Households in small, well-insulated homes want steady heat from wood pellets without tending a fire. They need a free-standing pellet stove for the living room. It lights, feeds and regulates itself, and shows the fire through a window. The owner pours in a whole sack at a time, and empties ash and clears the grate cold, without tools.

The stove must work on a flue with little natural draught. Overheating or lost draught must each stop fuel and ignition, even if the controller fails. Nobody may reach the moving feeder through the filler (ISO 13857). A fitter must be able to replace the feeder while the stove stays on its flue.

The maker is a heating-appliance firm. It cuts, forms, machines, welds and coats metal, and buys from foundries, enamellers, pressers, moulders, electronics assemblers and component dealers.

| Need | Target or limit |
|---|---|
| Volume | 3,000 a year |
| Heat to the room | at least 5 kW at full fire, 3 kW or less at low fire |
| Fuel | 6 mm pellets; holds one 15 kg sack (23.5 litres) |
| Width | 580 mm |
| Depth, door latched, with handle | 620 mm |
| Height | 1,100 mm |
| Filling edge above floor | 1,000 mm |
| Empty mass, two carriers | 70 kg |
| Flue | 80 mm male spigot, rear |
| Combustion air | 50 mm male spigot, rear |
| Supply | 230 V, 50 Hz, class I, C14 inlet |
| Fuel store temperature | 65 K above room (EN 14785) |
| Load in fuel store | 150 N |
| Fire door | opens 90° or more; closes with 70 N or less |
| Factory cost | €450 |

# The design

**What the brief means in numbers**

Pellets hold about 4.8 kWh/kg. At 88% efficiency, 5 kW needs 5 / (4.8 × 0.88) = 1.2 kg/h. I rate the stove at 5.9 kW and 1.4 kg/h. The hard cases are a full sack in the store, a pellet jammed in the feeder, and a hot firebox close to stored fuel.

**1. A sack of fuel, no higher than a worktop**

The fuel could sit over the fire. On an 800 mm body, a funnel with 40° walls and a central outlet, 560 mm square inside the size limits, needs about 230 mm for 23.5 litres. That puts the edge at 1,030 mm before any feeder or heat gap. I put the hopper behind the firebox instead. It reaches down to about 437 mm above the floor, and the stove's top is at 877.5 mm.

**2. Lifting the fuel without leading fire back**

A level screw pushing into the grate would leave an unbroken line of fuel from fire to store. I use an auger inclined at 60°, which lifts pellets to a chute sloping at 40°. They fall into the pot, and the chute stays empty between doses.

- The flight is 50 mm across on a 22 mm shaft, with 36 mm pitch. Half full, a turn carries ½ × 1,583 mm² × 33 mm × 0.64 g/cm³ = 17 g. At 2 rpm that is 2 kg/h, so the controller doses by switching the motor.
- The motor stalls at 15 N·m. Its 9.5 mm shaft floats in a socket and drives through an M4 cross bolt: 15 / 0.0095 = 1,580 N per shear face, or 180 MPa on 8.8 mm².
- A 3 mm shear plate breaks pellets caught at the intake.
- A slotted guard lies under the filler. Its slots are 18 mm wide, and the auger is about 330 mm below; ISO 13857 asks for 120 mm, but for children 900 mm where such slots are longer than 40 mm. Two 4 mm cross bars therefore cut each 110 mm row into slots of (110 − 8) / 3 = 34 mm. The guard lies 8.5 mm below the lid's finger pan, so that a 6 mm pellet left lying on it can't hold the lid off its seal. That leaves a 19 mm gap under the hopper's rim, through which pellets spread to the corners. Eight pegs under the rim split it into openings less than 40 mm long.

**3. Air that goes through the pot**

With little natural draught, a flue fan pulls air through the pot. Nineteen 4.5 mm floor holes and ten 4 mm wall holes give 428 mm²; air that reaches the igniter's hole, through its sleeve and a narrow gap at the pot, brings this to an estimated 570 mm². At 3.3 l/s that is 5.8 m/s, about 48 Pa with a flow coefficient of 0.65. At 2 l/s it is about 18 Pa. The pressure switch breaks at 10 Pa, so it holds at low fire and drops out when draught is lost. The pot seats only with its notch on a pin, which turns its large hole to the igniter.

**4. Taking heat out before the flue**

Smoke passes a baffle, crosses eight 20 × 40 mm tubes and turns down a 29 mm gap behind the firebox. The tubes offer 8 × 0.115 × 0.208 = 0.19 m². A cross-flow fan blows room air through them and out above the door.

**5. A hot box beside stored fuel**

The room fan's duct, 25 mm deep, stands between firebox and hopper. A hood carries part of its air over the roof, under a 13 mm ceramic mat, and two side shields shade most of the hopper's front wall beyond the duct. An 85 °C hand-reset thermostat has its bulb on the auger trough. It lies in series with the pressure switch in the live wire to auger and igniter, so either stops both without the controller.

**6. A body two people can carry**

A cast body was the alternative. The main shell is 0.51 m²: 8 kg in 2 mm steel, but 18 kg in 5 mm iron. The stove would come to about 72 kg. I weld the body from laser-cut, folded S235. In the parts we make, cost keeps stainless steel to where the fire or fuel works on the metal: pot, 1.2 mm liner, baffle and flight.

**7. A door that seals and still closes by hand**

The door is a 1.5 mm folded skin with a 3 mm frame behind it. The frame carries a 4 mm glass-ceramic pane between glass-fibre tapes. A 10 mm rope closes into a 7 mm gap, a squeeze of 3 mm. The hook pulls on a screw head set in a slot, adjustable by 2.5 mm either way. Its last 10° are concentric, so the rope cannot drive it open. The grip leaves 20 mm for fingers. The handle is painted steel, which alone would suit only a cold stove. As it may be touched during a fire, a silicone sleeve, 3 mm thick, covers the grip's 20 mm steel core, whose weight still shuts the latch. The sleeve's temperature at full fire is to be measured.

**8. Cleaning and repair without moving the stove**

Pot, ash cup and ash pan lift out through the door. The cup stands loose under the pot, whose holder would otherwise need a vacuum cleaner for all its ash. It is an octagon folded from 1 mm sheet, 80 mm across, and lifts by its ear through the pot's opening. The pot's floor holes end 29 mm from the middle, so what falls through them lands in it. Its edge is 15 mm high and leaves 25 mm free under the pot: 7 × 31 × 25 = 5,400 mm² for the air, against 570 mm² in the pot. The lower panel hangs on two pins and uncovers a clean-out opening. A rear hatch lets motor and auger out once the air tube is pulled. The display stands behind the top, clear of the filler.

**Making 3,000 a year**

- Body, casing and hopper: laser and brake, with rolls for the bowed sides and the fan housing, and no dedicated dies. This asks for open shapes, corner reliefs and holes clear of bends. The base's corner reliefs are then welded shut.
- Tubes: sawn from stock sizes. Shafts and studs: turned from bar.
- Burn pot: drawn in two stages, then trimmed and pierced, so its corners are rounded.
- Glass retainers: four per stove, 12,000 a year, which carries a blanking die and multi-slide forming.
- Bezel, display cover and keys: moulded PC-ABS, with draft and cored bosses.
- Feed and clean-out gaskets, lid seal and display foil: cut on steel-rule dies.
- Hot mild-steel parts get silicone stove paint; most of the casing is powder coated.
- Bought: motors, fans, igniter, switches, probes, glass, rope, tape, mat, grip sleeve, bushes, feet and fasteners.

**Order of assembly**

1. Weld body, duct, hood and trough; paint; fit feet, mat and catch.
2. Fit clean-out cover, flue fan, igniter and room fan.
3. Build auger, bearing plate and motor on the bench; insert from below.
4. Fit air tube, thermostat bulb, control board and pressure switch.
5. Fit hopper, shear plate and guard, then liner, baffle, pan, cup and pot.
6. Hang lower panel and door; fit handle, upper panel and rear panel.
7. Fit top, sides, display and lid. Test earthing, tightness and motors.

**Check against the brief**

- Volume: the processes above suit it, but capacity isn't shown; laser, brake and welding hours per stove have to be worked out.
- Heat, 5 kW and 3 kW: rated 5.9 and 2.7 kW; to be tested.
- One sack: about 25 litres as poured; to be tested by filling.
- Width: met, 515 mm of 580 mm.
- Depth: met, about 561 mm of 620 mm, from grip to display cover.
- Height: met, 942 mm of 1,100 mm, or 957 mm with the feet screwed out 15 mm.
- Filling edge: met, 878 to 893 mm of 1,000 mm.
- Mass: the pieces add up to 61.9 kg of 70 kg, so met.
- Flue 80 mm, air 50 mm, both at the rear: met.
- 230 V, class I, C14: met; earthing is tested on each stove.
- Fuel store temperature: I estimate a wall at 55 to 70 °C, where 85 °C is allowed in a room at 20 °C; to be tested.
- Load in fuel store: met by estimate; to be tested. The base's corner reliefs are the weak spot. Left open they may yield locally from about 100 N, so four short seams a stove shut them. At an open corner only the floor bends, about 28 mm wide from foot to rim: 28 × 2² / 6 = 19 mm³. A seam 23 mm high and 2 mm thick has 2 × 23² / 6 = 176 mm³, nine times as much, where 1.5 times is needed.
- Door angle: met, 114° where 90° is asked.
- Closing force: estimated at 35 to 60 N of 70 N, depending on the catch setting; to be tested.
- Cost: not costed. Folded mild steel, little stainless and few dies serve it. Bought parts, material and shop hours must be added up against €450 before release.
- Ash and grate without tools: met for pan, pot and cup, which lift out by hand; missed for fine ash that leaves the pot sideways, by its wall holes or the igniter's hole. It may fall beside the cup and then needs a vacuum cleaner. A firing test must show how much that is. To end the miss, the holder needs a top that lifts off and a tray over its whole floor; neither is in the model yet.
- Guarded feeder: met by layout, for children too, with slots 34 mm long, openings under 40 mm long round the guard and the auger about 330 mm below.
- Feeder removal on the flue: met by layout for a flue that leads straight back, given free space behind the hatch. A flue that rises right behind the stove stands partly in the feeder's way: the pipe begins 74 − 40 = 34 mm from the middle, and the feeder's plate reaches 48 mm. Removal past it must be tried, and if there is no way round, the spigot must move outward.
- Cut-off without the controller: provided by the wiring; to be tested.
- Flue with little natural draught: the flue fan provides for it; to be tested.
- Lighting, feeding and regulating itself: igniter, auger motor, probes and control board are drawn, but the control program isn't; it must be written and tried from start to stop.
- Fire in view: met, through a glazed opening of 172 × 374 mm that reaches from 273 to 647 mm above the floor, with the pot's rim at 386 mm.

Still open:

- The door skin's open corners may yield at about 35 N if the open door is forced against its stop. They must be welded shut, as the base's are, and their strength worked out again.

Trade-offs I accept:
- The auger's bushes may lie 0.8 mm out of line over 210 mm. Over a 16 mm bush that uses 0.06 of the 0.1 mm play.
- No air washes the glass, so it will need wiping. The tubes are brushed by hand.

design.py (build123d, millimetres) builds the pieces and their assembly, and ends with product, the parts list, where each made piece names the folder of its shop programs. Its other words: bodies: what moves as one, the first standing still; joins: how the copies of a body hold; joints: a tree, each at 0 in the pose drawn; after: joints that move first; holds_by: the pair that keeps a setting, or hand, or load; loose: taken away before the rest moves; stops: copies that meet at the end of a range; cables: drawn only; order: each copy with the way it comes from, and how far; show: about six seconds of the product at work; carries: the load of its use; yearly: how many are made in a year; spec: the ratings, loads, sizes and flows of such a product. Part 1 of 3:

FILE: design.py
"""Pellet stove, 5.9 kW. x across, y from the door's face to the rear, z up from the floor."""
import re
from math import acos, asin, atan2, cos, degrees, pi, radians, sin, tan

from build123d import *

WIDTH, DEPTH, HEIGHT = 515, 510, 943

# Casing
SKIN, SIDE_T, HALF, GAP, RETURN = 1, 0.8, 165, 11, 25  # sheet, that of the sides, half the front, gap beside it, depth of its flanges
LOWER_Z, DOOR_Z, UPPER_Z, SIDE_Z = (20, 214), (218, 702), (706, 868), (14, 871)
TAB_Y, TAB_ZS, PANEL_PIN_Z, EARS = 50, (730, 844), 68, [(-100, 224), (100, 224)]  # fixings of the upper and lower panel
LOUVRE, LOUVRE_Z, LOUVRE_PITCH, LOUVRES = (270, 13.5), 837, 21, 5
STRIP_X, STRIP_Y, BOW_ANGLE, BOW_R = 204, 8, 22, 600
REAR_Y, REAR_HALF = 487, 201
HOOK_Y, HOOK_H, HOOK_DROP, HOOK_ZS = 48, 27, 3, (330, 620)
SIDE_SCREW_X, SIDE_SCREW_ZS = 191, (100, 470, 863)
TOP_Z, TOP_T, TOP_OVER = 875, 2.5, 2
VENT_W, VENT_Y, VENT_PITCH, VENT_HALF, VENT_START = 6, 30, 30, 90, 112
VENT_CENTRE, VENT_ENDS = (90, 280), (18, 25, 36, 50, 66)
LID, LID_Y, LID_PLAY, FINGER, FINGER_X = (244, 168), 307, 1, 20, 32
PAN, PAN_DEEP = (104, 44), 15
TOP_STUDS = [(s * x, y) for x, y in ((101, 50), (150, 473), (150, 208)) for s in (-1, 1)]  # for front plate, rear panel and hopper
HATCH, HATCH_Z, HATCH_LAP = (150, 190), 290, 18
HATCH_SCREWS = [(s * 85, HATCH_Z + k * 70) for s in (-1, 1) for k in (-1, 1)]
PILOT, CLEAR, STUD_HOLE, WASHER_T = 3.2, 4.8, 8, 1.6  # holes for tapping screws 4.2 and weld studs M5; a washer that clears a stud's flange
CLINCH, FLOAT = 5.4, (9, 4.6)  # hole for a clinch nut M4; slot for its screw

# Welded body
PLATE, THICK = 2, 3
BASE_Z, BASE_HALF, BASE_Y, BASE_RIM, BASE_SEAM = 45, 198, 27, 25, 5
FEET = [(s * 170, y) for s in (-1, 1) for y in (90, 465)]
BASE_SCREWS = [(s * 120, 31) for s in (-1, 1)]
BODY_Y, BODY_HALF, BODY_FLANGE, BACK_Y, ROOF_Z = 33, 129, 30, 245, 798
FIRE_Y, FLOOR_Z, MOUTH_Z, MOUTH_HALF = 212, 247, 674, 116
GUIDE_H, FALSE_FLOOR = 12, 20
TUBE, TUBE_WALL, TUBE_R, TUBE_Z, TUBE_PROUD = (20, 40), 1.5, 3, 768, 3
TUBES = [(s * (20 + 28 * k), TUBE_Z) for s in (-1, 1) for k in range(4)]
LIP_Z, LIP_Y = 745, 16
CLEAN_OUT, CLEAN_Z, CLEAN_LAP = (140, 70), 125, 22
CLEAN_STUDS = [(s * 80, k * 45) for s in (-1, 1) for k in (-1, 1)]
GASKET, SQUEEZED = 2, 1.6
LINER_HALF, LINER_T, LINER_TOP, LINER_SCREWS = 110, 1.2, 655, [(-65, 535), (65, 535)]
BAFFLE_L, BAFFLE_SUNK, ASH_HALF = 125, 5, 105
HOLDER_HALF, HOLDER_Y, HOLDER_Z = 62, 94, (290, 384)
CUP_HALF, CUP_SIDE, CUP_DEEP, CUP_EAR = 40, 31, 15, 35
POT_Y, POT_RIM, POT_D, POT_DEEP, POT_R = 153, 112, 80, 52, 6
POT_HOLE, POT_PITCH, FIRE_HOLE, WALL_HOLE, WALL_HOLES, WALL_HOLE_Z, POT_PIN_X = 4.5, 13.5, 16, 4, 10, -16, 52
INLET_D, INLET_AT, COLLAR_D, COLLAR_WALL, COLLAR_L, COLLAR_GRIP = 50, (34, 318), 57, 3, 70, 30  # air inlet spigot 50
IGNITER_Z, IGNITER_D, IGNITER_L = 350, 10, 100
SLEEVE_D, SLEEVE_Y, SLEEVE_L, SLEEVE_SEAT, SLEEVE_SCREW, SLEEVE_AIR, AIR_HOLE = 20, POT_Y + POT_D / 2 + 1.5, 101, 14, 96, 78, 10
CHUTE_D, CHUTE_Z, CHUTE_ANGLE, CHUTE_END_Y = 50, 478, 40, 300
DUCT_Y, DUCT_HALF, DUCT_Z, HOOD_SLOT, MAT = 270, 124, (368, 820), 14, (244, 205, 13)
WING, WING_Y, WING_Z = (104, 250), 250, 690
BLOWER_Z, BLOWER_MOUTH, BLOWER_AXIS = 428, (176, 36), (40, -10)
BLOWER_SCREWS = [(s * 80, z) for s in (-1, 1) for z in (29, -50)]
FAN_AT, FLUE_AT, SCROLL_R, SCROLL_Y = (-42, 145), (74, 105), (78, 46), 290
FLUE_D, FAN_EYE, FAN_HOLE, FAN_PLATE, FAN_BOLT_R, COVER_T = 80, 80, 124, 152, 69, 4  # flue spigot 80
PROBE_AT = (58, 163)

# Feed, in its own frame: z up the auger from the chute, y toward the hopper
AUGER_ANGLE, TROUGH, TROUGH_T, TROUGH_FLANGE, FOOT, HEAD, BEARING_T = 60, 54, 3, 52, -165, 36, 6
FLIGHT_D, FLIGHT_T, FLIGHT_PITCH, FLIGHT_TURNS, FLIGHT_START = 50, 3, 36, 4, -160
SHAFT_D, JOURNAL, JOURNAL_PLAY, BUSH_D, BUSH_FLANGE, BUSH_L, END_PLAY = 22, 16, 0.1, 22, 3, 16, 2
MOTOR_SHAFT, CROSS_HOLE, SOCKET_D, SOCKET, SPACER, GEARBOX = 9.5, 4.5, 10, 18, 20, 16
FEED_PLATE = (96, 86)
MOTOR_BOLTS, FEED_BOLTS = ([(s * 38, k * y) for s in (-1, 1) for k in (-1, 1)] for y in (16, 35))
TROUGH_STUDS = [(s * 43.5, z) for s in (-1, 1) for z in (20, -130)]
STUD_SLOT, INTAKE, SHEAR_Z, SHEAR_SPAN = (7, 15), 88, -69, (-150, 32)
BULB, BULB_AT, SADDLE_PITCH, STUB_AT, STUB_D, STUB_L = (6.5, 70), (-4, -60), 20, (-4, 24), 6, 25

# Hopper
HOPPER_T, HOPPER_HALF, HOPPER_NECK, HOPPER_Y, HOPPER_KINK, HOPPER_LAP, FUNNEL_ANGLE, FLARE_ANGLE = 0.8, 192, 48, (222, 282, 482), 826, 3, 40, 10
RIM_T, RIM_Y, RIM_ANGLE, RIM_GAP, FILLER, SEAL_W, SEAL_T = 1.5, (198, 400), 25, 3, (236, 160), 12, 4
GUARD, GUARD_Y, GUARD_DROP, GUARD_SLOT, GUARD_BAR, GUARD_SLOTS, GUARD_SCREW_X = (230, 128), 320, 22, (18, 34), 4, (9, 3), 107
PEG_L, PEGS = 20, [(s * x, y) for x, y in ((22, 391), (66, 391), (110, 391), (123, 258)) for s in (-1, 1)]  # they hang from the rim and split the gap round the guard

# Door, in its own frame: z from its middle
DOOR_T, WINDOW, SIGHT, FRAME_HALF = 1.5, (190, 378), (172, 374), 130
GLASS, TAPE_W, TAPE_T, TAPE_SQUEEZED, ROPE = (186, 390, 4), 6, 2, 1.5, 10
CHANNEL, CHANNEL_LS = (14, 5), (410, 215)
RETAINER_L, RETAINER_T, RETAINER_SCREW, RETAINER_OUT = 186, 1.5, 84, 10
HINGE, HINGE_ZS, LUG_T, NOTCH_Y, PIN_D, PIN_L, PIN_PLAY = (-153, 11), (240, 670), 5, 14, 6, 12, 0.3
PIVOT_Y, PIVOT_Z, PIVOT_D, PIVOT_L, PIVOT_HEAD, CLIP_Z, CLIP_GROOVE = 13, 508, 8, 7.2, (14, 2), 4.8, (6, 0.75)
LEVER_T, LEVER_HALF, LEVER_PLAY, STOP_R, BLOCK_T = 4, 9, 0.5, 24, 4
CATCH_R, CATCH_D, TAKE_UP = 36, 10, 2.5  # the catch is the head of a screw M6 that is set in a slot
GRIP_D, GRIP_L, GRIP_OUT, GRIP_ASIDE, GRIP_SLEEVE = 20, 150, 46, 7, (3, 148)  # the sleeve's wall and length

# Display, in its own frame: z out of the stand's face
STAND_W, STAND_TOP_W, STAND_TALL, STAND_CROWN, STAND_LEAN, STAND_FOOT = 242, 186, 64, 10, 12, 845
STAND_SCREWS = [(s * 80, SIDE_SCREW_ZS[-1]) for s in (-1, 1)]
DISPLAY_UP, BEZEL, BEZEL_H, FIELD, WALL, DRAFT = 28, (158, 40), 5, (128, 30, 0.4), 2, 3
KEY, KEY_XS, KEY_H, KEY_TRAVEL, SCREEN, SCREEN_X = (11, 15), (-51, -26, 49), 5, 0.25, (27, 12), 7
CARD, CARD_Z, CARD_T, CARD_SCREW_XS, COVER_SCREW_XS, COVER_H = (120, 28), -5.5, 1.6, (-38.5, 33), (-67, 67), 17
LCD, LCD_LIFT, LCD_PINS, LCD_PITCH, LCD_ROW_Y, SWITCH_H, BUTTON_D = (30, 18, 2.8), 5, 10, 2, -10.27, 7, 3.5

# Electrics
BOARD, BOARD_T, BOARD_AT, STANDOFF = (140, 96), 2, (-142, 380), 10
BOARD_HOLES = [(s * 65, k * 43) for s in (-1, 1) for k in (-1, 1)]
TERMINAL_XS, TERMINAL_Y, TERMINAL_PITCH = (-48, -31, -14, 6, 26, 46), -41, 7.5  # mains, safety switches, igniter, auger, flue fan, room fan
SOCKET_XS, SOCKET_Y = (-40, 25, 42), 41  # display, flue probe, room probe
MAINS_AT, MAINS_CUT = (-140, 130), (27.5, 47.5)
EARTH_AT, BOND_AT = [(-115, 462), (-60, 462)], (-60, 110)  # two earth screws in the base, one in the rear panel
GROMMET_AT, GROMMET_HOLE = (-150, 215), 12  # room probe
RELIEF_AT, RELIEF_HOLE, RELIEF_FLATS, LEAD_D = (-168, 862), 8, 7.3, 3.8  # display lead, above the hopper
DRAUGHT_AT, DRAUGHT_EARS, STAT_AT = (155, 390), 32, (145, 300)
SHIELD_X, SHIELD_Y, SHIELD_H, SHIELD_SCREWS = (-192, -88), 305, 85, [(-180, 293), (-140, 293)]
AIR_SLOT, AIR_PITCH, AIR_FIELDS = (60, 5), (72, 12), [((0, 490), (4, 14)), ((-15, 125), (1, 8))]

# Places worked out from the sizes
INNER_Y = BODY_Y + PLATE
DOOR_H, DOOR_MID = DOOR_Z[1] - DOOR_Z[0], sum(DOOR_Z) / 2
CHUTE_L = (CHUTE_END_Y - FIRE_Y) / cos(radians(CHUTE_ANGLE))
CHUTE_MITRES = CHUTE_ANGLE, AUGER_ANGLE + CHUTE_ANGLE - 90
FEED = Pos(0, CHUTE_END_Y, CHUTE_Z + CHUTE_L * sin(radians(CHUTE_ANGLE))) * Rot(90 - AUGER_ANGLE, 0, 0) * Pos(0, TROUGH / 2 + TROUGH_T, 0)
FLIGHT_R = (FLIGHT_D + SHAFT_D) / 4 + 0.1
THRUST = FOOT - BEARING_T - SQUEEZED  # inner face of the bearing plate
MOTOR_FACE = THRUST - BEARING_T - SPACER
SHAFT_ENDS = MOTOR_FACE + 1, HEAD - BUSH_FLANGE + BUSH_L
SHOULDERS = THRUST + BUSH_FLANGE, HEAD - BUSH_FLANGE - END_PLAY
CROSS_Z = MOTOR_FACE + 7
APEX = (FEED * Pos(0, TROUGH / 2, FOOT - 1)).position  # lowest corner of the hopper
HOPPER_TOP = TOP_Z - RIM_GAP - RIM_T
FLARE = Pos(0, HOPPER_Y[2], 0) * Rot(0, 0, FLARE_ANGLE)  # the hopper widens toward the front, as the casing does
GUARD_Z = HOPPER_TOP - GUARD_DROP
FAN_BOLTS = [(FAN_BOLT_R * cos(radians(a)), FAN_BOLT_R * sin(radians(a))) for a in (90, 210, 330)]
FAN_Y = SCROLL_Y + COVER_T + SQUEEZED
DOOR = Pos(0, 0, DOOR_MID)
GLASS_Y = RETURN + TAPE_SQUEEZED
RETAINERS = [Rot(0, a, 0) * Pos(size / 2, RETURN, 0) for a, size in zip((0, 90, 180, 270), GLASS[:2] * 2)]
GLASS_SCREWS = [place * Pos(RETAINER_OUT, RETAINER_T, s * RETAINER_SCREW) for place in RETAINERS for s in (-1, 1)]
MOUTH, MOUTH_MID = (2 * MOUTH_HALF, MOUTH_Z - FLOOR_Z), (MOUTH_Z + FLOOR_Z) / 2
CHANNELS = [Pos(0, RETURN, MOUTH_MID) * Rot(0, a, 0) * Pos((size + ROPE) / 2 + 1, 0, 0) for a, size in zip((0, 90, 180, 270), MOUTH * 2)]
HANDLE = Pos(HALF + LEVER_PLAY, PIVOT_Y, PIVOT_Z)
STAND_BEND_Z = TOP_Z + TOP_T + 2
DISPLAY = Pos(0, REAR_Y, STAND_BEND_Z) * Rot(90 - STAND_LEAN, 0, 0) * Pos(0, DISPLAY_UP, 0)
CONTROL = Pos(*BOARD_AT, BASE_Z - PLATE + STANDOFF) * Rot(0, 0, -90)
REARWARD, FORWARD, RIGHTWARD, DOWNWARD = Rot(-90, 0, 0), Rot(90, 0, 0), Rot(0, 90, 0), Rot(180, 0, 0)
UP, DOWN, CUT = (Align.CENTER, Align.CENTER, Align.MIN), (Align.CENTER, Align.CENTER, Align.MAX), Mode.SUBTRACT


def front(y):
    """The upright plane at depth y, with x across and z up; its normal points to the viewer."""
    return Plane.XZ.offset(-y)


def rounds(d, *places, mode=Mode.ADD):
    with Locations(*places):
        Circle(d / 2, mode=mode)


def windows(size, *places, r=1, mode=Mode.ADD):
    with Locations(*places):
        RectangleRounded(*size, r, mode=mode)


def rod(d, start, end, at=(0, 0), mode=Mode.ADD):
    with Locations((*at, start)):
        Cylinder(d / 2, end - start, align=UP, mode=mode)


def grown(size, by):
    return size[0] + 2 * by, size[1] + 2 * by


def fold(plane, points, t, start, end):
    """Sheet t thick on the left of a line, from start to end across the plane. Corners are bent to t inside, or to a third number."""
    line = [Vector(p[:2]) for p in points]
    normals = [Vector(0, 0, 1).cross(b - a).normalized() for a, b in zip(line, line[1:])]
    pairs = list(zip(normals[:1] + normals, normals + normals[-1:]))
    other = [p + (m + n) * t / (1 + m.dot(n)) for p, (m, n) in zip(line, pairs)]
    bends = [((*p, t)[2], m.cross(n).Z > 0) for p, (m, n) in zip(points[1:-1], pairs[1:])]
    way = sum(plane.z_dir)
    with BuildPart() as sheet:
        with BuildSketch(plane.offset(way * start)):
            with BuildLine():
                FilletPolyline(*line, radius=[r + t * left for r, left in bends])
                FilletPolyline(*other, radius=[r + t * (not left) for r, left in bends])
                Line(line[0], other[0])
                Line(line[-1], other[-1])
            make_face()
        extrude(amount=way * (end - start))
    return sheet.part


def tray(w, h, deep, t):
    """A sheet w x h on z = 0 with its four edges folded up."""
    with BuildPart() as part:
        for plane, a, b in ((Plane.XZ, w / 2, h / 2), (Plane.YZ, h / 2, w / 2)):
            add(fold(plane, [(-a, deep), (-a, 0), (a, 0), (a, deep)], t, 2 * t - b, b - 2 * t))
    return part.part


def frame(outside, inside, t, r=2, holes=()):
    """A flat frame with holes for M5 bolts."""
    with BuildPart() as part:
        with BuildSketch():
            RectangleRounded(*outside, r + 2)
            windows(inside, (0, 0), r=r, mode=CUT)
            for d, place in holes:
                rounds(d, place, mode=CUT)
        extrude(amount=t)
    return part.part


def tube(d, wall, length):
    with BuildPart() as part:
        rod(d, 0, length)
        rod(d - 2 * wall, 0, length, mode=CUT)
    return part.part


def chute_hole(y, t, mode=Mode.ADD):
    """The hole that lets the chute through an upright sheet from y to y + t."""
    slope = radians(CHUTE_ANGLE)
    with Locations((0, CHUTE_Z + (y + t / 2 - FIRE_Y) * tan(slope))):
        Ellipse(CHUTE_D / 2 + 0.3, CHUTE_D / 2 / cos(slope) + t / 2 * tan(slope) + 0.4, mode=mode)


def side_screws(*zs):
    return [(s * SIDE_SCREW_X, z) for s in (-1, 1) for z in zs]


# ---------------------------------------------------------------- welded body

def make_base():
    length = REAR_Y - SKIN - BASE_Y
    with BuildPart() as base:
        add(Pos(0, BASE_Y + length / 2, BASE_Z) * DOWNWARD * tray(2 * BASE_HALF, length, BASE_RIM, PLATE))
        for s, k in ((-1, -1), (-1, 1), (1, -1), (1, 1)):  # weld seams that shut the corner reliefs
            rod(BASE_SEAM, BASE_Z - BASE_RIM + 1, BASE_Z - 1, (s * (BASE_HALF - BASE_SEAM / 2), BASE_Y + length / 2 + k * (length - BASE_SEAM) / 2))
        with BuildSketch(Plane.XY.offset(BASE_Z)):
            rounds(13, *FEET)  # rivet nuts M10
            rounds(5.5, *EARTH_AT)
            rounds(4.2, *[tuple((CONTROL * Pos(p)).position)[:2] for p in BOARD_HOLES])  # clinch standoffs M3
            rounds(PILOT, *[(DRAUGHT_AT[0], DRAUGHT_AT[1] + s * DRAUGHT_EARS) for s in (-1, 1)], *SHIELD_SCREWS)
        extrude(amount=-PLATE, mode=CUT)
        with BuildSketch(front(REAR_Y - SKIN)):
            rounds(PILOT, *BASE_SCREWS)
        extrude(amount=PLATE, mode=CUT)
    return base.part


def make_shell():
    with BuildPart() as shell:
        add(fold(Plane.XY, [(BODY_HALF, INNER_Y), (BODY_HALF, BACK_Y), (-BODY_HALF, BACK_Y), (-BODY_HALF, INNER_Y)], PLATE, BASE_Z, ROOF_Z))
        with BuildSketch(front(BACK_Y)):
            windows(grown(TUBE, 0.15), *TUBES, r=TUBE_R)
            chute_hole(BACK_Y - PLATE, PLATE)
            rounds(COLLAR_D + 0.3, INLET_AT)
            rounds(SLEEVE_D + 0.3, (0, IGNITER_Z))
            rounds(FAN_EYE, FAN_AT)
        extrude(amount=PLATE, mode=CUT)
    return shell.part


def make_false_floor():
    """Keeps the smoke and the hot ash off the base, with still air between."""
    half, top = BODY_HALF - PLATE, BASE_Z + FALSE_FLOOR
    return fold(Plane.XZ, [(half, BASE_Z), (half, top), (-half, top), (-half, BASE_Z)], SKIN, INNER_Y, BACK_Y - 2 * PLATE)


def make_partition():
    """Floor and rear wall of the firebox. The smoke goes over its top, between the tubes, and down behind it."""
    half, under = BODY_HALF - PLATE, FLOOR_Z - PLATE
    with BuildPart() as partition:
        add(fold(Plane.YZ, [(INNER_Y, under), (FIRE_Y + PLATE, under), (FIRE_Y + PLATE, LIP_Z)], PLATE, -half, half))
        with BuildSketch(front(FIRE_Y)):
            chute_hole(FIRE_Y, PLATE)
            rounds(COLLAR_D + 0.3, INLET_AT)
            rounds(SLEEVE_D + 0.3, (0, IGNITER_Z))
            rounds(PILOT, *LINER_SCREWS)
        extrude(amount=-PLATE, mode=CUT)
    return partition.part


def make_front_plate():
    half, rear, top = HALF - SKIN, BODY_Y + BODY_FLANGE, TOP_Z - 2 * PLATE
    with BuildPart() as plate:
        add(fold(Plane.XY, [(-half, rear), (-half, BODY_Y), (half, BODY_Y), (half, rear)], PLATE, BASE_Z, top))
        for x, y in TOP_STUDS[:2]:  # tabs that carry the top
            add(fold(Plane.YZ, [(rear, TOP_Z), (BODY_Y, TOP_Z), (BODY_Y, top - 10)], PLATE, x - 11, x + 11))
        with BuildSketch(Plane.XY.offset(TOP_Z)):
            rounds(STUD_HOLE, *TOP_STUDS[:2])
        extrude(amount=-PLATE, mode=CUT)
        with BuildSketch(front(BODY_Y)):
            windows((MOUTH[0], MOUTH[1] - GUIDE_H), (0, MOUTH_MID + GUIDE_H / 2), r=2)
            windows((2 * ASH_HALF + 5, 4 * GUIDE_H), (0, FLOOR_Z + 2 * GUIDE_H), r=2)  # narrower than the liner, to lead the ash pan in
            windows((MOUTH[0], HOOD_SLOT), (0, DUCT_Z[1] - 2 * SKIN - HOOD_SLOT / 2), r=2)  # air from the hood
            rounds(PILOT, *EARS)
            windows(grown(TUBE, 0.15), *TUBES, r=TUBE_R)
            windows(CLEAN_OUT, (0, CLEAN_Z), r=5)
        extrude(amount=-PLATE, mode=CUT)
        with BuildSketch(Plane.YZ):
            rounds(PILOT, *[(TAB_Y, z) for z in TAB_ZS])
            rounds(PIN_D + 0.1, (TAB_Y, PANEL_PIN_Z))
            with Locations(*[(HOOK_Y - SIDE_T / 2, z + HOOK_DROP + 1) for z in HOOK_ZS]):
                Rectangle(PLATE, HOOK_H + 2)
        extrude(amount=HALF, both=True, mode=CUT)
        with BuildSketch(Plane.YZ), Locations((PIVOT_Y + CATCH_R, PIVOT_Z)):
            SlotCenterToCenter(2 * TAKE_UP, 6.4)
        extrude(amount=HALF, mode=CUT)
    return plate.part


def make_roof():
    with BuildPart() as roof:
        Box(2 * BODY_HALF + 6, BACK_Y - INNER_Y, PLATE, align=(Align.CENTER, Align.MIN, Align.MIN))
    return roof.part


def make_exchanger_tube():
    with BuildPart() as part:
        with BuildSketch():
            RectangleRounded(*TUBE, TUBE_R)
            RectangleRounded(*grown(TUBE, -TUBE_WALL), TUBE_R - TUBE_WALL, mode=CUT)
        extrude(amount=BACK_Y - BODY_Y + 2 * TUBE_PROUD)
    return part.part

def make_air_lip():
    """Leads the warm air from the tubes to the slots."""
    return fold(Plane.YZ, [(BODY_Y, LIP_Z), (LIP_Y, LIP_Z), (LIP_Y, LIP_Z - 14)], PLATE, -MOUTH_HALF, MOUTH_HALF)


def make_holder_trough():
    low, high, half = HOLDER_Z[0], HOLDER_Z[1] - 2 * PLATE, HOLDER_HALF
    with BuildPart() as trough:
        add(fold(Plane.XZ, [(-half, high + PLATE), (-half, low), (half, low), (half, high + PLATE)], PLATE, HOLDER_Y + PLATE, FIRE_Y))
        with BuildSketch(Plane.YZ):  # room for the bend of the top
            Polygon((HOLDER_Y, high - PLATE), (HOLDER_Y + 3 * PLATE, high + 2 * PLATE), (HOLDER_Y, high + 2 * PLATE), align=None)
        extrude(amount=half, both=True, mode=CUT)
    return trough.part


def make_holder_top():
    low, high = HOLDER_Z
    with BuildPart() as top:
        add(fold(Plane.YZ, [(FIRE_Y, high), (HOLDER_Y, high), (HOLDER_Y, low - 2)], PLATE, -HOLDER_HALF - 2, HOLDER_HALF + 2))
        rod(POT_D + 2 * POT_R + 0.5, high - PLATE, high, (0, POT_Y), CUT)
        rod(PIN_D + 0.1, high - PLATE, high, (POT_PIN_X, POT_Y), CUT)
    return top.part


def make_inlet_collar():
    """Cold-drawn tube to EN 10305-1, bore 51 within 0.3."""
    with BuildPart() as collar:
        add(tube(COLLAR_D, COLLAR_WALL, COLLAR_L))
        with BuildSketch(Plane.YZ):
            rounds(5, (0, COLLAR_L - COLLAR_GRIP / 2))  # M5
        extrude(amount=COLLAR_D, mode=CUT)
    return collar.part


def make_inlet_tube():
    """Pulls out of its collar, so that the auger can be withdrawn."""
    return tube(INLET_D, TUBE_WALL, DEPTH - FIRE_Y - COLLAR_L + COLLAR_GRIP)

def make_igniter_sleeve():
    """Air comes in by the cross hole, passes the hot rod and leaves into the pot."""
    with BuildPart() as sleeve:
        rod(SLEEVE_D, 0, SLEEVE_L)
        chamfer(sleeve.edges().filter_by(GeomType.CIRCLE), 0.5)
        rod(IGNITER_D + 0.1, 0, SLEEVE_L, mode=CUT)
        rod(FIRE_HOLE, 0, SLEEVE_L - SLEEVE_SEAT, mode=CUT)
        with BuildSketch(Plane.YZ):
            rounds(5, (0, SLEEVE_SCREW))  # M5
            rounds(AIR_HOLE, (0, SLEEVE_AIR))
        extrude(amount=SLEEVE_D, mode=CUT)
    return sleeve.part


def make_chute():
    with BuildPart() as chute:
        add(Pos(0, 0, -CHUTE_D) * tube(CHUTE_D, PLATE, CHUTE_L + 2 * CHUTE_D))
        split(bisect_by=Plane.XY.rotated((-CHUTE_MITRES[0], 0, 0)), keep=Keep.TOP)
        split(bisect_by=Plane(Pos(0, 0, CHUTE_L) * Rot(-CHUTE_MITRES[1], 0, 0)), keep=Keep.BOTTOM)
    return chute.part


def make_air_duct():
    with BuildPart() as duct:
        add(Pos(0, DUCT_Y, sum(DUCT_Z) / 2) * FORWARD * tray(2 * DUCT_HALF, DUCT_Z[1] - DUCT_Z[0], DUCT_Y - BACK_Y, SKIN))
        with BuildSketch(front(DUCT_Y)):
            chute_hole(DUCT_Y - SKIN, SKIN)
            windows(BLOWER_MOUTH, (0, BLOWER_Z))
            rounds(CLINCH, *[(x, BLOWER_Z + z) for x, z in BLOWER_SCREWS])
        extrude(amount=SKIN, mode=CUT)
    return duct.part


def make_air_hood():
    """Leads a part of the fan's air over the roof, so that neither hopper nor top plate faces the firebox."""
    low, high = ROOF_Z + PLATE, DUCT_Z[1]
    return fold(Plane.XZ, [(DUCT_HALF, low), (DUCT_HALF, high), (-DUCT_HALF, high), (-DUCT_HALF, low)], SKIN, INNER_Y, BACK_Y)


def make_hopper_shield():
    """Stands out from the duct's side, between the hot shell and the hopper's flank."""
    return fold(Plane.XY, [(DUCT_HALF, DUCT_Y - 2 * SKIN), (DUCT_HALF, WING_Y), (DUCT_HALF + WING[0], WING_Y)], SKIN, -WING[1] / 2, WING[1] / 2)


def scroll_outline(by=0):
    """Draws the fan's housing round the impeller and the spigot."""
    big, small = Vector(FAN_AT), Vector(FLUE_AT)
    along = (small - big).normalized()
    turn = degrees(acos((SCROLL_R[0] - SCROLL_R[1]) / (small - big).length))
    a, b = along.rotate(Axis.Z, turn), along.rotate(Axis.Z, -turn)
    r, s = SCROLL_R[0] + by, SCROLL_R[1] + by
    with BuildSketch(mode=Mode.PRIVATE) as outline:
        with BuildLine():
            ThreePointArc(big + a * r, big - along * r, big + b * r)
            Line(big + b * r, small + b * s)
            ThreePointArc(small + b * s, small + along * s, small + a * s)
            Line(small + a * s, big + a * r)
        make_face()
    return outline.sketch


def make_scroll():
    with BuildPart() as scroll:
        with BuildSketch(front(BACK_Y)) as ring:
            add(scroll_outline())
            add(scroll_outline(-PLATE), mode=CUT)
            seam = ring.edges().filter_by(GeomType.LINE).sort_by(Axis.Y)[0]
            with Locations(Location(seam @ 0.5, degrees(atan2((seam % 0).Y, (seam % 0).X)))):  # butt seam, welded
                Rectangle(0.3, 4 * PLATE, mode=CUT)
        extrude(amount=BACK_Y - SCROLL_Y)
    return scroll.part


def make_scroll_cover():
    with BuildPart() as cover:
        with BuildSketch(front(SCROLL_Y)):
            add(scroll_outline(3))
            rounds(FAN_HOLE, FAN_AT, mode=CUT)
            rounds(FLUE_D + 0.3, FLUE_AT, mode=CUT)
            rounds(4, PROBE_AT, *[Vector(FAN_AT) + Vector(p) for p in FAN_BOLTS], mode=CUT)  # M4
        extrude(amount=-COVER_T)
    return cover.part


def make_flue_spigot():
    return tube(FLUE_D, TUBE_WALL, DEPTH - SCROLL_Y)


def make_cleaning_cover():
    with BuildPart() as cover:
        with BuildSketch():
            RectangleRounded(*grown(CLEAN_OUT, CLEAN_LAP), 7)
            rounds(6, *CLEAN_STUDS, mode=CUT)
        extrude(amount=PLATE)
    return cover.part


def make_cleaning_gasket():
    return frame(grown(CLEAN_OUT, CLEAN_LAP), CLEAN_OUT, GASKET, 5, [(STUD_HOLE, p) for p in CLEAN_STUDS])


def make_body_lug():
    """Carries a hinge pin."""
    reach = BODY_Y - HINGE[1]
    with BuildPart() as lug:
        with BuildSketch() as outline:
            Polygon((0, -7.5), (20, -7.5), (20, reach), (8, reach), (8, 7.5), (0, 7.5), align=None)
            fillet([v for v in outline.vertices() if v.X > 0 and v.Y < reach], 3)
            Circle(7.5)
            rounds(PIN_D + 0.1, (0, 0), mode=CUT)
        extrude(amount=LUG_T)
    return lug.part


# ---------------------------------------------------------------- inside the firebox

def make_liner():
    half, near, low = LINER_HALF, INNER_Y + 5, FLOOR_Z
    with BuildPart() as liner:
        add(fold(Plane.XY, [(half, near), (half, FIRE_Y), (-half, FIRE_Y), (-half, near)], LINER_T, low, LINER_TOP))
        with BuildSketch(front(FIRE_Y)):
            chute_hole(FIRE_Y - LINER_T, 0)
            rounds(CLEAR, *LINER_SCREWS)
            windows((2 * HOLDER_HALF + 14, 2 * (HOLDER_Z[1] + 18 - low)), (0, low), r=2)  # round the pot's holder
        extrude(amount=LINER_T, mode=CUT)
        with Locations((0, FIRE_Y, low)):  # clears the partition's bend
            Box(3 * half, 20, 8, mode=CUT)
        with Locations((0, FIRE_Y, LINER_TOP)):  # the baffle drops behind this step
            Box(3 * half, 2 * (BAFFLE_L + 3), 2 * BAFFLE_SUNK, mode=CUT)
    return liner.part


def make_baffle():
    """Lies on the liner and sends the smoke to the front of the tubes."""
    half = LINER_HALF + 2.5 + PLATE
    return fold(Plane.XZ, [(half, -10), (half, PLATE), (-half, PLATE), (-half, -10)], PLATE, -BAFFLE_L, 0)


def make_ash_pan():
    return tray(2 * ASH_HALF, FIRE_Y - INNER_Y - 12, HOLDER_Z[0] - FLOOR_Z - 7, SKIN)


def make_ash_cup():
    """An octagon with its edges folded up. It catches the ash under the pot, and lifts by its front ear through the pot's opening."""
    with BuildPart() as cup:
        for k in range(4):
            high = CUP_EAR if k == 2 else CUP_DEEP
            add(Rot(0, 0, 45 * k) * fold(Plane.XZ, [(-CUP_HALF, high), (-CUP_HALF, 0), (CUP_HALF, 0), (CUP_HALF, CUP_DEEP)], SKIN, -CUP_SIDE / 2, CUP_SIDE / 2))
    return cup.part


def pot_wall(start):
    """The pot's section from the radius start on its floor to the rim, whose underside is z = 0."""
    return [(start, -POT_DEEP), (POT_D / 2, -POT_DEEP, POT_R), (POT_D / 2, 0, POT_R), (POT_RIM / 2, 0)]


def pot_holes():
    """With the wall's and the igniter's holes 570 mm2: 48 Pa at full fire (3.3 litres of air a second), 18 Pa at low fire (2)."""
    return [(0, 0)] + [(k * POT_PITCH * cos(pi * i / 3 / k), k * POT_PITCH * sin(pi * i / 3 / k)) for k in (1, 2) for i in range(6 * k)]


def make_burn_pot():
    with BuildPart() as pot:
        revolve(fold(Plane.XZ, pot_wall(0), PLATE, 0, 1).faces().sort_by(Axis.Y)[0], Axis.Z)
        with BuildSketch(), Locations((POT_PIN_X + 5, 0)):  # seats only with this notch on its pin and the large hole at the igniter
            SlotCenterToCenter(10, PIN_D + 1)
        extrude(amount=PLATE, mode=CUT)
        with Locations((0, 0, WALL_HOLE_Z)), PolarLocations(POT_D / 2, WALL_HOLES):  # air for the gases above the bed
            Cylinder(WALL_HOLE / 2, 4 * PLATE, rotation=(0, 90, 0), mode=CUT)
        with BuildSketch(Plane.XY.offset(-POT_DEEP)):
            rounds(POT_HOLE, *pot_holes())
        extrude(amount=PLATE, mode=CUT)
        with BuildSketch(Plane.XZ):
            rounds(FIRE_HOLE, (0, IGNITER_Z - HOLDER_Z[1]))
        extrude(amount=-POT_D, mode=CUT)
    return pot.part


# ---------------------------------------------------------------- feed

def make_trough():
    inside, out = TROUGH / 2, TROUGH / 2 + TROUGH_T
    under = inside - TROUGH_T
    with BuildPart() as trough:
        add(fold(Plane.XY, [(-TROUGH_FLANGE, under), (-out, under), (-out, -out), (out, -out), (out, under), (TROUGH_FLANGE, under)], TROUGH_T, FOOT, HEAD))
        with BuildSketch(front(-out)):
            SlotOverall(CHUTE_D - 2 * PLATE, 40, rotation=90)  # outlet into the chute
        extrude(amount=-TROUGH_T, mode=CUT)
        with BuildSketch(front(inside)):
            windows(STUD_SLOT, *TROUGH_STUDS, r=3)  # the hopper slides up to meet the top plate
        extrude(amount=TROUGH_T, mode=CUT)
        with BuildSketch(Plane.YZ):
            rounds(3, *[(BULB_AT[0] + s * SADDLE_PITCH / 2, BULB_AT[1]) for s in (-1, 1)])  # M3
            rounds(STUB_D + 0.2, STUB_AT)
        extrude(amount=out, mode=CUT)
    return trough.part


def make_hose_stub():
    return tube(STUB_D, 1, STUB_L)


def make_head_plate():
    with BuildPart() as plate:
        with BuildSketch():
            windows((TROUGH + 12, TROUGH + 6), (0, -3), r=3)
            rounds(BUSH_D, (0, 0), mode=CUT)
        extrude(amount=BEARING_T)
    return plate.part


def make_foot_flange():
    return frame(FEED_PLATE, (TROUGH, TROUGH), BEARING_T, 3, [(5, p) for p in FEED_BOLTS] + [(8, p) for p in MOTOR_BOLTS])  # M5; room for the motor screws' tips


def make_feed_gasket():
    return frame(FEED_PLATE, (TROUGH, TROUGH), GASKET, 3, [(5.5, p) for p in FEED_BOLTS + MOTOR_BOLTS])


def make_bearing_plate():
    with BuildPart() as plate:
        with BuildSketch():
            RectangleRounded(*FEED_PLATE, 5)
            rounds(BUSH_D, (0, 0), mode=CUT)
            rounds(6, *FEED_BOLTS, mode=CUT)
            rounds(5, *MOTOR_BOLTS, mode=CUT)  # M5
        extrude(amount=BEARING_T)
    return plate.part


def make_auger_shaft():
    with BuildPart() as shaft:
        rod(JOURNAL - JOURNAL_PLAY, *SHAFT_ENDS)
        rod(SHAFT_D, *SHOULDERS)
        ends = shaft.edges().filter_by(GeomType.CIRCLE).sort_by(Axis.Z)
        chamfer([ends[0], ends[-1]], 0.5)
        rod(SOCKET_D, SHAFT_ENDS[0], SHAFT_ENDS[0] + SOCKET, mode=CUT)  # the motor's shaft floats in it, so that only the two bushes guide
        with BuildSketch(Plane.YZ):
            rounds(CROSS_HOLE, (0, CROSS_Z))  # an M4 bolt in double shear takes the motor's torque
        extrude(amount=JOURNAL, both=True, mode=CUT)
    return shaft.part


def make_flight():
    """Flat bar wound on edge, right-handed. Half full, a turn lifts 17 g: 2 kg an hour at 2 rpm."""
    with BuildPart() as flight:
        with BuildLine():
            Helix(FLIGHT_PITCH, FLIGHT_PITCH * FLIGHT_TURNS, FLIGHT_R)
        with BuildSketch(Plane.XZ), Locations((FLIGHT_R, 0)):
            Rectangle((FLIGHT_D - SHAFT_D) / 2, FLIGHT_T)
        sweep(is_frenet=True)
    return flight.part


def make_shear_plate():
    """Clamps the hopper on the trough, and breaks the pellets that the flight catches at the intake's edge."""
    with BuildPart() as plate:
        with BuildSketch():
            windows((2 * TROUGH_FLANGE, SHEAR_SPAN[1] - SHEAR_SPAN[0]), (0, sum(SHEAR_SPAN) / 2), r=5)
            windows((TROUGH, INTAKE), (0, SHEAR_Z - INTAKE / 2), r=3, mode=CUT)
        extrude(amount=-THICK)
    return plate.part


def rim_point(y):
    """A point under the rim's rear part, which falls as the heap of pellets does."""
    return y, HOPPER_TOP - (y - RIM_Y[1]) * tan(radians(RIM_ANGLE))


def hopper_line():
    """The outside of the hopper, seen from the right: down the front, along the trough and up the rear."""
    top_y, front_y, rear_y = HOPPER_Y
    rise = tan(radians(AUGER_ANGLE))
    return [(top_y, HOPPER_TOP - 0.7), (front_y, HOPPER_KINK), (front_y, APEX.Z + (APEX.Y - front_y) * rise), (APEX.Y, APEX.Z), (rear_y, APEX.Z + (rear_y - APEX.Y) * rise), rim_point(rear_y)]


def funnel_line():
    """The inside of the hopper's right side, seen along it: the funnel, then upright."""
    rise = tan(radians(FUNNEL_ANGLE))
    return [(x, APEX.Z + (x - HOPPER_NECK) * rise) for x in (HOPPER_NECK - 4, HOPPER_HALF)] + [(HOPPER_HALF, TOP_Z)]


def trimmed(line, room, toward):
    """Thin sheet along a line, trimmed to a room with edges square to its faces."""
    across = line.edges().filter_by(GeomType.CIRCLE)[0].normal() * 2 * WIDTH
    with BuildPart() as sheet:
        for edge in line.edges():
            wall = Face.extrude(Pos(-across) * edge, 2 * across) & room
            thicken(wall.face(), HOPPER_T, normal_override=Vector(toward) - edge @ 0.5)
    return sheet.part


def make_hopper():
    """Takes 25 litres as they are poured; a sack of 15 kg is 23.5."""
    with BuildLine(Plane.YZ) as outside:
        FilletPolyline(*hopper_line(), radius=[HOPPER_T] + 3 * [2 * HOPPER_T])
    with BuildPart() as funnel:
        with BuildSketch(Plane(FLARE * Pos(-0.15, 0, 0) * FORWARD)):
            Polygon(*funnel_line(), (-WIDTH, TOP_Z), (-WIDTH, funnel_line()[0][1]), align=None)
        extrude(amount=DEPTH, both=True)
        mirror(about=Plane.YZ, mode=Mode.INTERSECT)
    with BuildPart() as hopper:
        add(trimmed(outside, funnel.part, (0, APEX.Y, TOP_Z)))
        with BuildSketch(Plane(FEED * Pos(0, TROUGH / 2, 0) * FORWARD)):  # intake over the auger's foot
            windows((TROUGH, INTAKE), (0, SHEAR_Z - INTAKE / 2), r=3)
            rounds(STUD_HOLE, *TROUGH_STUDS)
        extrude(amount=-HOPPER_T, mode=CUT)
    return hopper.part


def make_hopper_side(side=1):
    with BuildLine(Plane(FLARE * FORWARD)) as inside:
        FilletPolyline(*funnel_line(), radius=HOPPER_T)
    with BuildPart() as room:
        with BuildSketch(Plane.YZ):
            Polygon(*hopper_line(), rim_point(RIM_Y[1]), align=None)
            offset(amount=HOPPER_LAP, kind=Kind.INTERSECTION)
            with Locations((0, -0.1)):
                Polygon((0, HOPPER_TOP), rim_point(RIM_Y[1]), rim_point(DEPTH), (DEPTH, HEIGHT), (0, HEIGHT), align=None, mode=CUT)
        extrude(amount=WIDTH)
    wall = trimmed(inside, room.part, (WIDTH, APEX.Y, APEX.Z))
    return wall if side > 0 else mirror(wall, Plane.YZ)


def make_hopper_rim():
    """Closes the hopper right under the top plate, so that what is poured can only go in."""
    rear, half, near, far = REAR_Y - SKIN, REAR_HALF - 3, RIM_Y[0] + 14, HOPPER_Y[2] - 2
    outline = [(TOP_STUDS[-1][0] + 15, RIM_Y[0]), (half + (far - near) * tan(radians(FLARE_ANGLE)), near), (half, far), (half, DEPTH)]
    with BuildPart() as rim:
        add(fold(Plane.YZ, [(RIM_Y[0], HOPPER_TOP), rim_point(RIM_Y[1]), rim_point(rear), (rear, TOP_Z - 3)], RIM_T, -WIDTH / 2, WIDTH / 2))
        with BuildSketch():
            Polygon(*outline, *[(-x, y) for x, y in outline[::-1]], align=None)
            windows(FILLER, (0, LID_Y), r=3, mode=CUT)
            rounds(STUD_HOLE, *TOP_STUDS[4:], mode=CUT)
        extrude(amount=HEIGHT, mode=Mode.INTERSECT)
        with BuildSketch(front(rear)):
            rounds(CLINCH, *STAND_SCREWS, *side_screws(SIDE_SCREW_ZS[-1]))
            rounds(RELIEF_HOLE + 4, RELIEF_AT)
        extrude(amount=RIM_T, mode=CUT)
    return rim.part


def make_guard_bracket():
    edge = FILLER[0] / 2 + 1
    with BuildPart() as bracket:
        add(fold(Plane.XZ, [(edge + 18, HOPPER_TOP), (edge, HOPPER_TOP), (edge, GUARD_Z), (GUARD_SCREW_X - 7, GUARD_Z)], PLATE, -30, 30))
        rod(PILOT, GUARD_Z - PLATE, GUARD_Z, (GUARD_SCREW_X, 0), CUT)
    return bracket.part


def make_guard():
    """No opening in or round it is over 20 wide or 40 long, for children's hands, and the auger lies 330 below (ISO 13857 asks 120). It unscrews, to clean the hopper."""
    with BuildPart() as guard:
        with BuildSketch():
            RectangleRounded(*GUARD, 3)
            with GridLocations(GUARD_SLOT[0] + GUARD_BAR, GUARD_SLOT[1] + GUARD_BAR, *GUARD_SLOTS):
                RectangleRounded(*GUARD_SLOT, 3, mode=CUT)
            rounds(CLEAR + 0.7, (-GUARD_SCREW_X, 0), (GUARD_SCREW_X, 0), mode=CUT)
        extrude(amount=THICK)
    return guard.part


def make_lid_seal():
    """Shuts the gap between rim and top plate. The lid lies on its inner 4 mm, which its 9 N squeeze by a quarter. Silicone foam for 200 C"""
    return frame(grown(FILLER, SEAL_W), FILLER, SEAL_T, 3)


# ---------------------------------------------------------------- door

def make_door_skin():
    with BuildPart() as skin:
        add(REARWARD * tray(2 * HALF, DOOR_H, RETURN, DOOR_T))
        with BuildSketch(Plane.XZ):
            RectangleRounded(*WINDOW, 1)
        extrude(amount=-DOOR_T, mode=CUT)
        with BuildSketch(Plane.YZ):
            rounds(PIVOT_D + 0.2, (PIVOT_Y, PIVOT_Z - DOOR_MID))
            rounds(PIN_D + 0.1, (PIVOT_Y, PIVOT_Z + STOP_R - DOOR_MID))
        extrude(amount=HALF, mode=CUT)
        with BuildSketch(Plane.YZ):  # notches that pass the body's lugs; their ends stop the open door
            windows((2 * (RETURN - NOTCH_Y), LUG_T + 5), *[(RETURN, z + LUG_T / 2 - DOOR_MID) for z in HINGE_ZS])
        extrude(amount=-HALF, mode=CUT)
    return skin.part

def make_door_frame():
    with BuildPart() as plate:
        with BuildSketch(front(RETURN)):
            with Locations((-FRAME_HALF, 0)):
                Rectangle(FRAME_HALF + HALF - DOOR_T, DOOR_H - 2 * DOOR_T, align=(Align.MIN, Align.CENTER))
            windows(SIGHT, (0, 0), r=2, mode=CUT)
            windows((50, 70), (HALF, PIVOT_Z + STOP_R / 2 - DOOR_MID), r=5, mode=CUT)  # room to weld the pivot
            rounds(3, *[(p.position.X, p.position.Z) for p in GLASS_SCREWS], mode=CUT)  # M3
        extrude(amount=THICK)
    return plate.part


def make_rope_channel(length):
    half, high = CHANNEL[0] / 2, CHANNEL[1]
    return fold(Plane.XY, [(-half, high), (-half, 0), (half, 0), (half, high)], SKIN, -length / 2, length / 2)


def make_door_lug():
    """Reaches to the door's edge, to back it where it stops the open door."""
    near, far, edge = DOOR_T - HINGE[1], RETURN - THICK - HINGE[1], DOOR_T - HALF - HINGE[0]
    with BuildPart() as lug:
        with BuildSketch() as outline:
            Polygon((edge, near), (35, near), (35, far), (edge, far), align=None)
            fillet(outline.vertices().group_by(Axis.X)[0], 4)
            rounds(PIN_D + PIN_PLAY, (0, 0), mode=CUT)
        extrude(amount=THICK)
    return lug.part


def make_glass_retainer():
    """x from the edge of the glass, y from the door frame."""
    step = 2 * TAPE_SQUEEZED + GLASS[2]
    with BuildPart() as retainer:
        add(fold(Plane.XY, [(-8, step), (2, step), (2, 0), (RETAINER_OUT + 6, 0)], RETAINER_T, -RETAINER_L / 2, RETAINER_L / 2))
        with BuildSketch(Plane.XZ):
            rounds(3.6, *[(RETAINER_OUT, s * RETAINER_SCREW) for s in (-1, 1)])
        extrude(amount=-RETAINER_T, mode=CUT)
    return retainer.part

def make_lever():
    """y and z from the pivot. The hook comes up behind the catch, takes it 5 mm out and draws the door onto the rope; its last 10 degrees
    run concentric, so that the rope can't drive it back. The horn behind the stop pin keeps the handle upright while the door is open."""
    nose, throat, hook, back, horn = -GRIP_OUT - 7, -CATCH_D / 2 - 2.5, CATCH_R + CATCH_D / 2 - 0.6, CATCH_R + 15, PIN_D / 2
    with BuildPart() as lever:
        with BuildSketch(Plane.YZ) as outline:
            Polygon((nose, -LEVER_HALF), (0, -LEVER_HALF), (22, -20), (back, -20), (back, 26), (hook + 2, 26), (hook, 21), (hook, throat), (25, throat),
                    (horn + 6, STOP_R + 3), (horn, STOP_R + 3), (horn, LEVER_HALF), (nose, LEVER_HALF), align=None)
            fillet([v for v in outline.vertices() if v.X == back or v.X == nose and v.Y > 0], 6)
            fillet([v for v in outline.vertices() if v.Y == throat or v.X == horn and v.Y == LEVER_HALF], 2)
            with BuildLine(mode=Mode.PRIVATE):
                land = CenterArc((0, 0), CATCH_R, -2, 20)
            SlotArc(land, CATCH_D, mode=CUT)
            rounds(PIVOT_D + 0.25, (0, 0), mode=CUT)
        extrude(amount=LEVER_T)
    return lever.part


def make_latch_block():
    """Stiffens the door's edge behind the pivot and the stop pin."""
    with BuildPart() as block:
        with BuildSketch(Plane.YZ):
            windows((18, STOP_R + 24), (0, STOP_R / 2), r=2)
            rounds(PIVOT_D + 0.2, (0, 0), mode=CUT)
            rounds(PIN_D + 0.1, (0, STOP_R), mode=CUT)
        extrude(amount=-BLOCK_T)
    return block.part


def make_grip():
    with BuildPart() as grip:
        rod(GRIP_D, -GRIP_L, 0)
        chamfer(grip.edges().filter_by(GeomType.CIRCLE), 1)
    return grip.part


def make_pivot_stud():
    """Welded into the latch block from inside."""
    with BuildPart() as stud:
        rod(PIVOT_D, -DOOR_T - BLOCK_T, PIVOT_L)
        chamfer(stud.edges().sort_by(Axis.Z)[-1], 0.4)
        rod(PIVOT_HEAD[0], -DOOR_T - BLOCK_T - PIVOT_HEAD[1], -DOOR_T - BLOCK_T)
        rod(PIVOT_D, CLIP_Z, CLIP_Z + CLIP_GROOVE[1], mode=CUT)
        rod(CLIP_GROOVE[0], CLIP_Z, CLIP_Z + CLIP_GROOVE[1])  # groove for a clip DIN 6799 6
    return stud.part


# ---------------------------------------------------------------- casing

def front_panel(span, tabs, holes, d):
    """A folded panel with tabs that lie against the front plate's flanges."""
    with BuildPart() as panel:
        add(Pos(0, 0, sum(span) / 2) * REARWARD * tray(2 * HALF, span[1] - span[0], RETURN, SKIN))
        for x in (-HALF, HALF - SKIN):
            with BuildSketch(Plane.YZ.offset(x)):
                windows((2 * (TAB_Y - RETURN) - 10, 20), *[(TAB_Y - 10, z) for z in tabs], r=3)
                rounds(d, *[(TAB_Y, z) for z in holes], mode=CUT)
            extrude(amount=SKIN)
    return panel.part


def make_lower_panel():
    """Hangs on two pins, and two ears are screwed on behind the door: it comes off from the front, for the cleaning cover."""
    top = LOWER_Z[1] - SKIN
    with BuildPart() as panel:
        add(front_panel(LOWER_Z, [PANEL_PIN_Z + 10], [PANEL_PIN_Z - PIN_PLAY], PIN_D + 2 * PIN_PLAY))
        for x, z in EARS:
            add(fold(Plane.YZ, [(RETURN - 5, top), (BODY_Y, top), (BODY_Y, z + 7)], SKIN, x - 10, x + 10))
        with BuildSketch(front(BODY_Y)):
            rounds(CLEAR + 0.7, *EARS)
        extrude(amount=SKIN, mode=CUT)
    return panel.part


def make_upper_panel():
    with BuildPart() as panel:
        add(front_panel(UPPER_Z, TAB_ZS, TAB_ZS, CLEAR + 0.7))
        with BuildSketch(Plane.XZ):
            windows(LOUVRE, *[(0, LOUVRE_Z - k * LOUVRE_PITCH) for k in range(LOUVRES)])
        extrude(amount=-SKIN, mode=CUT)
    return panel.part


def side_line():
    """The outside of the right side panel, seen from above: return, strip, bow and rear flange."""
    inner, rear = HALF + GAP, REAR_Y + SIDE_T
    peak = (STRIP_X + (rear - STRIP_Y) / 2 * tan(radians(BOW_ANGLE)), (rear + STRIP_Y) / 2, BOW_R)
    return [(inner, RETURN), (inner, 0), (STRIP_X, STRIP_Y), peak, (STRIP_X, rear), (SIDE_SCREW_X - 10, rear)]


def make_side_rib():
    """Keeps the side panel's bow, and shuts the gap beside the base against fingers."""
    line, edge = side_line(), REAR_HALF + 2
    with BuildPart() as rib:
        with BuildSketch() as outline:
            Polygon(*[p[:2] for p in line[:-1]], (edge, line[-1][1]), (edge, RETURN), align=None)
            fillet(outline.vertices().sort_by(Axis.X)[-1], BOW_R + SIDE_T)
            rounds(8, line[1], line[2], mode=CUT)  # clear of the panel's bends
            windows((60, 30), line[4], mode=CUT)
        extrude(amount=-SKIN)
        add(fold(Plane.XY, line, SIDE_T, -5, 5), mode=CUT)
    return rib.part


def make_side_panel(side=1):
    inner, rear = HALF + GAP, REAR_Y + SIDE_T
    with BuildPart() as panel:
        add(fold(Plane.XY, side_line(), SIDE_T, *SIDE_Z))
        for z in HOOK_ZS:  # hooks that drop over the front plate's flange
            add(fold(Plane.XY, [(HALF - 10, HOOK_Y - SIDE_T), (inner, HOOK_Y - SIDE_T), (inner, RETURN)], SIDE_T, z - HOOK_H / 2, z + HOOK_H / 2))
        with BuildSketch(front(HOOK_Y)):
            with Locations(*[(HALF - SKIN - PLATE / 2, z - HOOK_H / 2) for z in HOOK_ZS]):
                Rectangle(PLATE + 1, 2 * HOOK_DROP)
        extrude(amount=SIDE_T, mode=CUT)
        with BuildSketch(front(rear)):
            windows(FLOAT, *[(SIDE_SCREW_X, z) for z in SIDE_SCREW_ZS], r=2)
        extrude(amount=SIDE_T, mode=CUT)
    return panel.part if side > 0 else mirror(panel.part, Plane.YZ)


def make_rear_panel():
    half, near, top = REAR_HALF, REAR_Y - RETURN, TOP_Z - 2 * SKIN
    with BuildPart() as panel:
        add(fold(Plane.XY, [(half, REAR_Y - 14), (half, REAR_Y), (-half, REAR_Y), (-half, REAR_Y - 14)], SKIN, LOWER_Z[0], top))
        add(fold(Plane.YZ, [(REAR_Y, top - 10), (REAR_Y, TOP_Z), (near, TOP_Z)], SKIN, 2 * SKIN - half, half - 2 * SKIN))
        with BuildSketch(Plane.XY.offset(TOP_Z)):
            rounds(STUD_HOLE, *TOP_STUDS[2:4])
        extrude(amount=-SKIN, mode=CUT)
        with BuildSketch(front(REAR_Y)):
            with Locations(RELIEF_AT):
                Circle(RELIEF_HOLE / 2)
                Rectangle(RELIEF_HOLE, RELIEF_FLATS, mode=Mode.INTERSECT)
            rounds(FLUE_D + 14, FLUE_AT)  # lets the flue pipe's socket through, but no finger
            windows(HATCH, (0, HATCH_Z), r=5)
            rounds(10.2, STAT_AT)
            rounds(GROMMET_HOLE, GROMMET_AT)
            rounds(5.5, BOND_AT)
            windows(MAINS_CUT, MAINS_AT)
            rounds(CLEAR + 0.7, *BASE_SCREWS)
            windows(FLOAT, *STAND_SCREWS, *side_screws(SIDE_SCREW_ZS[-1]), r=2)
            rounds(CLINCH, *HATCH_SCREWS, *side_screws(*SIDE_SCREW_ZS[:-1]))
            for place, counts in AIR_FIELDS:
                with Locations(place), GridLocations(*AIR_PITCH, *counts):
                    SlotOverall(*AIR_SLOT)
        extrude(amount=SKIN, mode=CUT)
    return panel.part


def make_hatch():
    """With this and the inlet tube off, motor and auger come out while the stove stays on its flue."""
    with BuildPart() as hatch:
        with BuildSketch(front(REAR_Y)):
            windows(grown(HATCH, HATCH_LAP), (0, HATCH_Z), r=5)
            rounds(INLET_D + 4, INLET_AT, mode=CUT)
            rounds(CLEAR, *HATCH_SCREWS, mode=CUT)
        extrude(amount=-SKIN)
    return hatch.part


def make_board_shield():
    """Stands between the flue fan's housing and the control board."""
    (left, right), y = SHIELD_X, SHIELD_Y
    with BuildPart() as shield:
        add(fold(Plane.XY, [(left, y - SIDE_T), (right, y - SIDE_T), (right, y + 45)], SIDE_T, BASE_Z + 3, BASE_Z + SHIELD_H))
        add(fold(Plane.YZ, [(y - 20, BASE_Z), (y, BASE_Z), (y, BASE_Z + 10)], SIDE_T, left, left + 64))
        with BuildSketch(Plane.XY.offset(BASE_Z)):
            rounds(CLEAR, *SHIELD_SCREWS)
        extrude(amount=SIDE_T, mode=CUT)
    return shield.part


def make_top_plate():
    corner, rear = (STRIP_X + TOP_OVER, STRIP_Y - TOP_OVER), (STRIP_X + TOP_OVER, REAR_Y)
    with BuildPart() as top:
        with BuildSketch() as outline:
            with BuildLine():
                Polyline((0, -TOP_OVER), (HALF + GAP, -TOP_OVER), corner)
                ThreePointArc(corner, (WIDTH / 2, (corner[1] + REAR_Y) / 2), rear)
                Polyline(rear, (0, REAR_Y), (0, -TOP_OVER))
            make_face()
            fillet([v for v in outline.vertices() if v.X > STRIP_X], 5)
            for k, end in enumerate(VENT_ENDS):  # each row runs straight in the middle and curves back at the sides
                radius = VENT_CENTRE[1] - VENT_Y - k * VENT_PITCH
                start = degrees(asin((VENT_START - VENT_CENTRE[0]) / radius))
                with BuildLine(mode=Mode.PRIVATE):
                    arc = CenterArc(VENT_CENTRE, radius, start - 90, end - start)
                SlotArc(arc, VENT_W, mode=CUT)
                with Locations((0, VENT_Y + k * VENT_PITCH)):
                    SlotOverall(2 * VENT_HALF, VENT_W, mode=CUT)
            mirror(about=Plane.YZ)
            windows(grown(LID, LID_PLAY), (0, LID_Y), r=4, mode=CUT)
        extrude(amount=TOP_T)
    return top.part
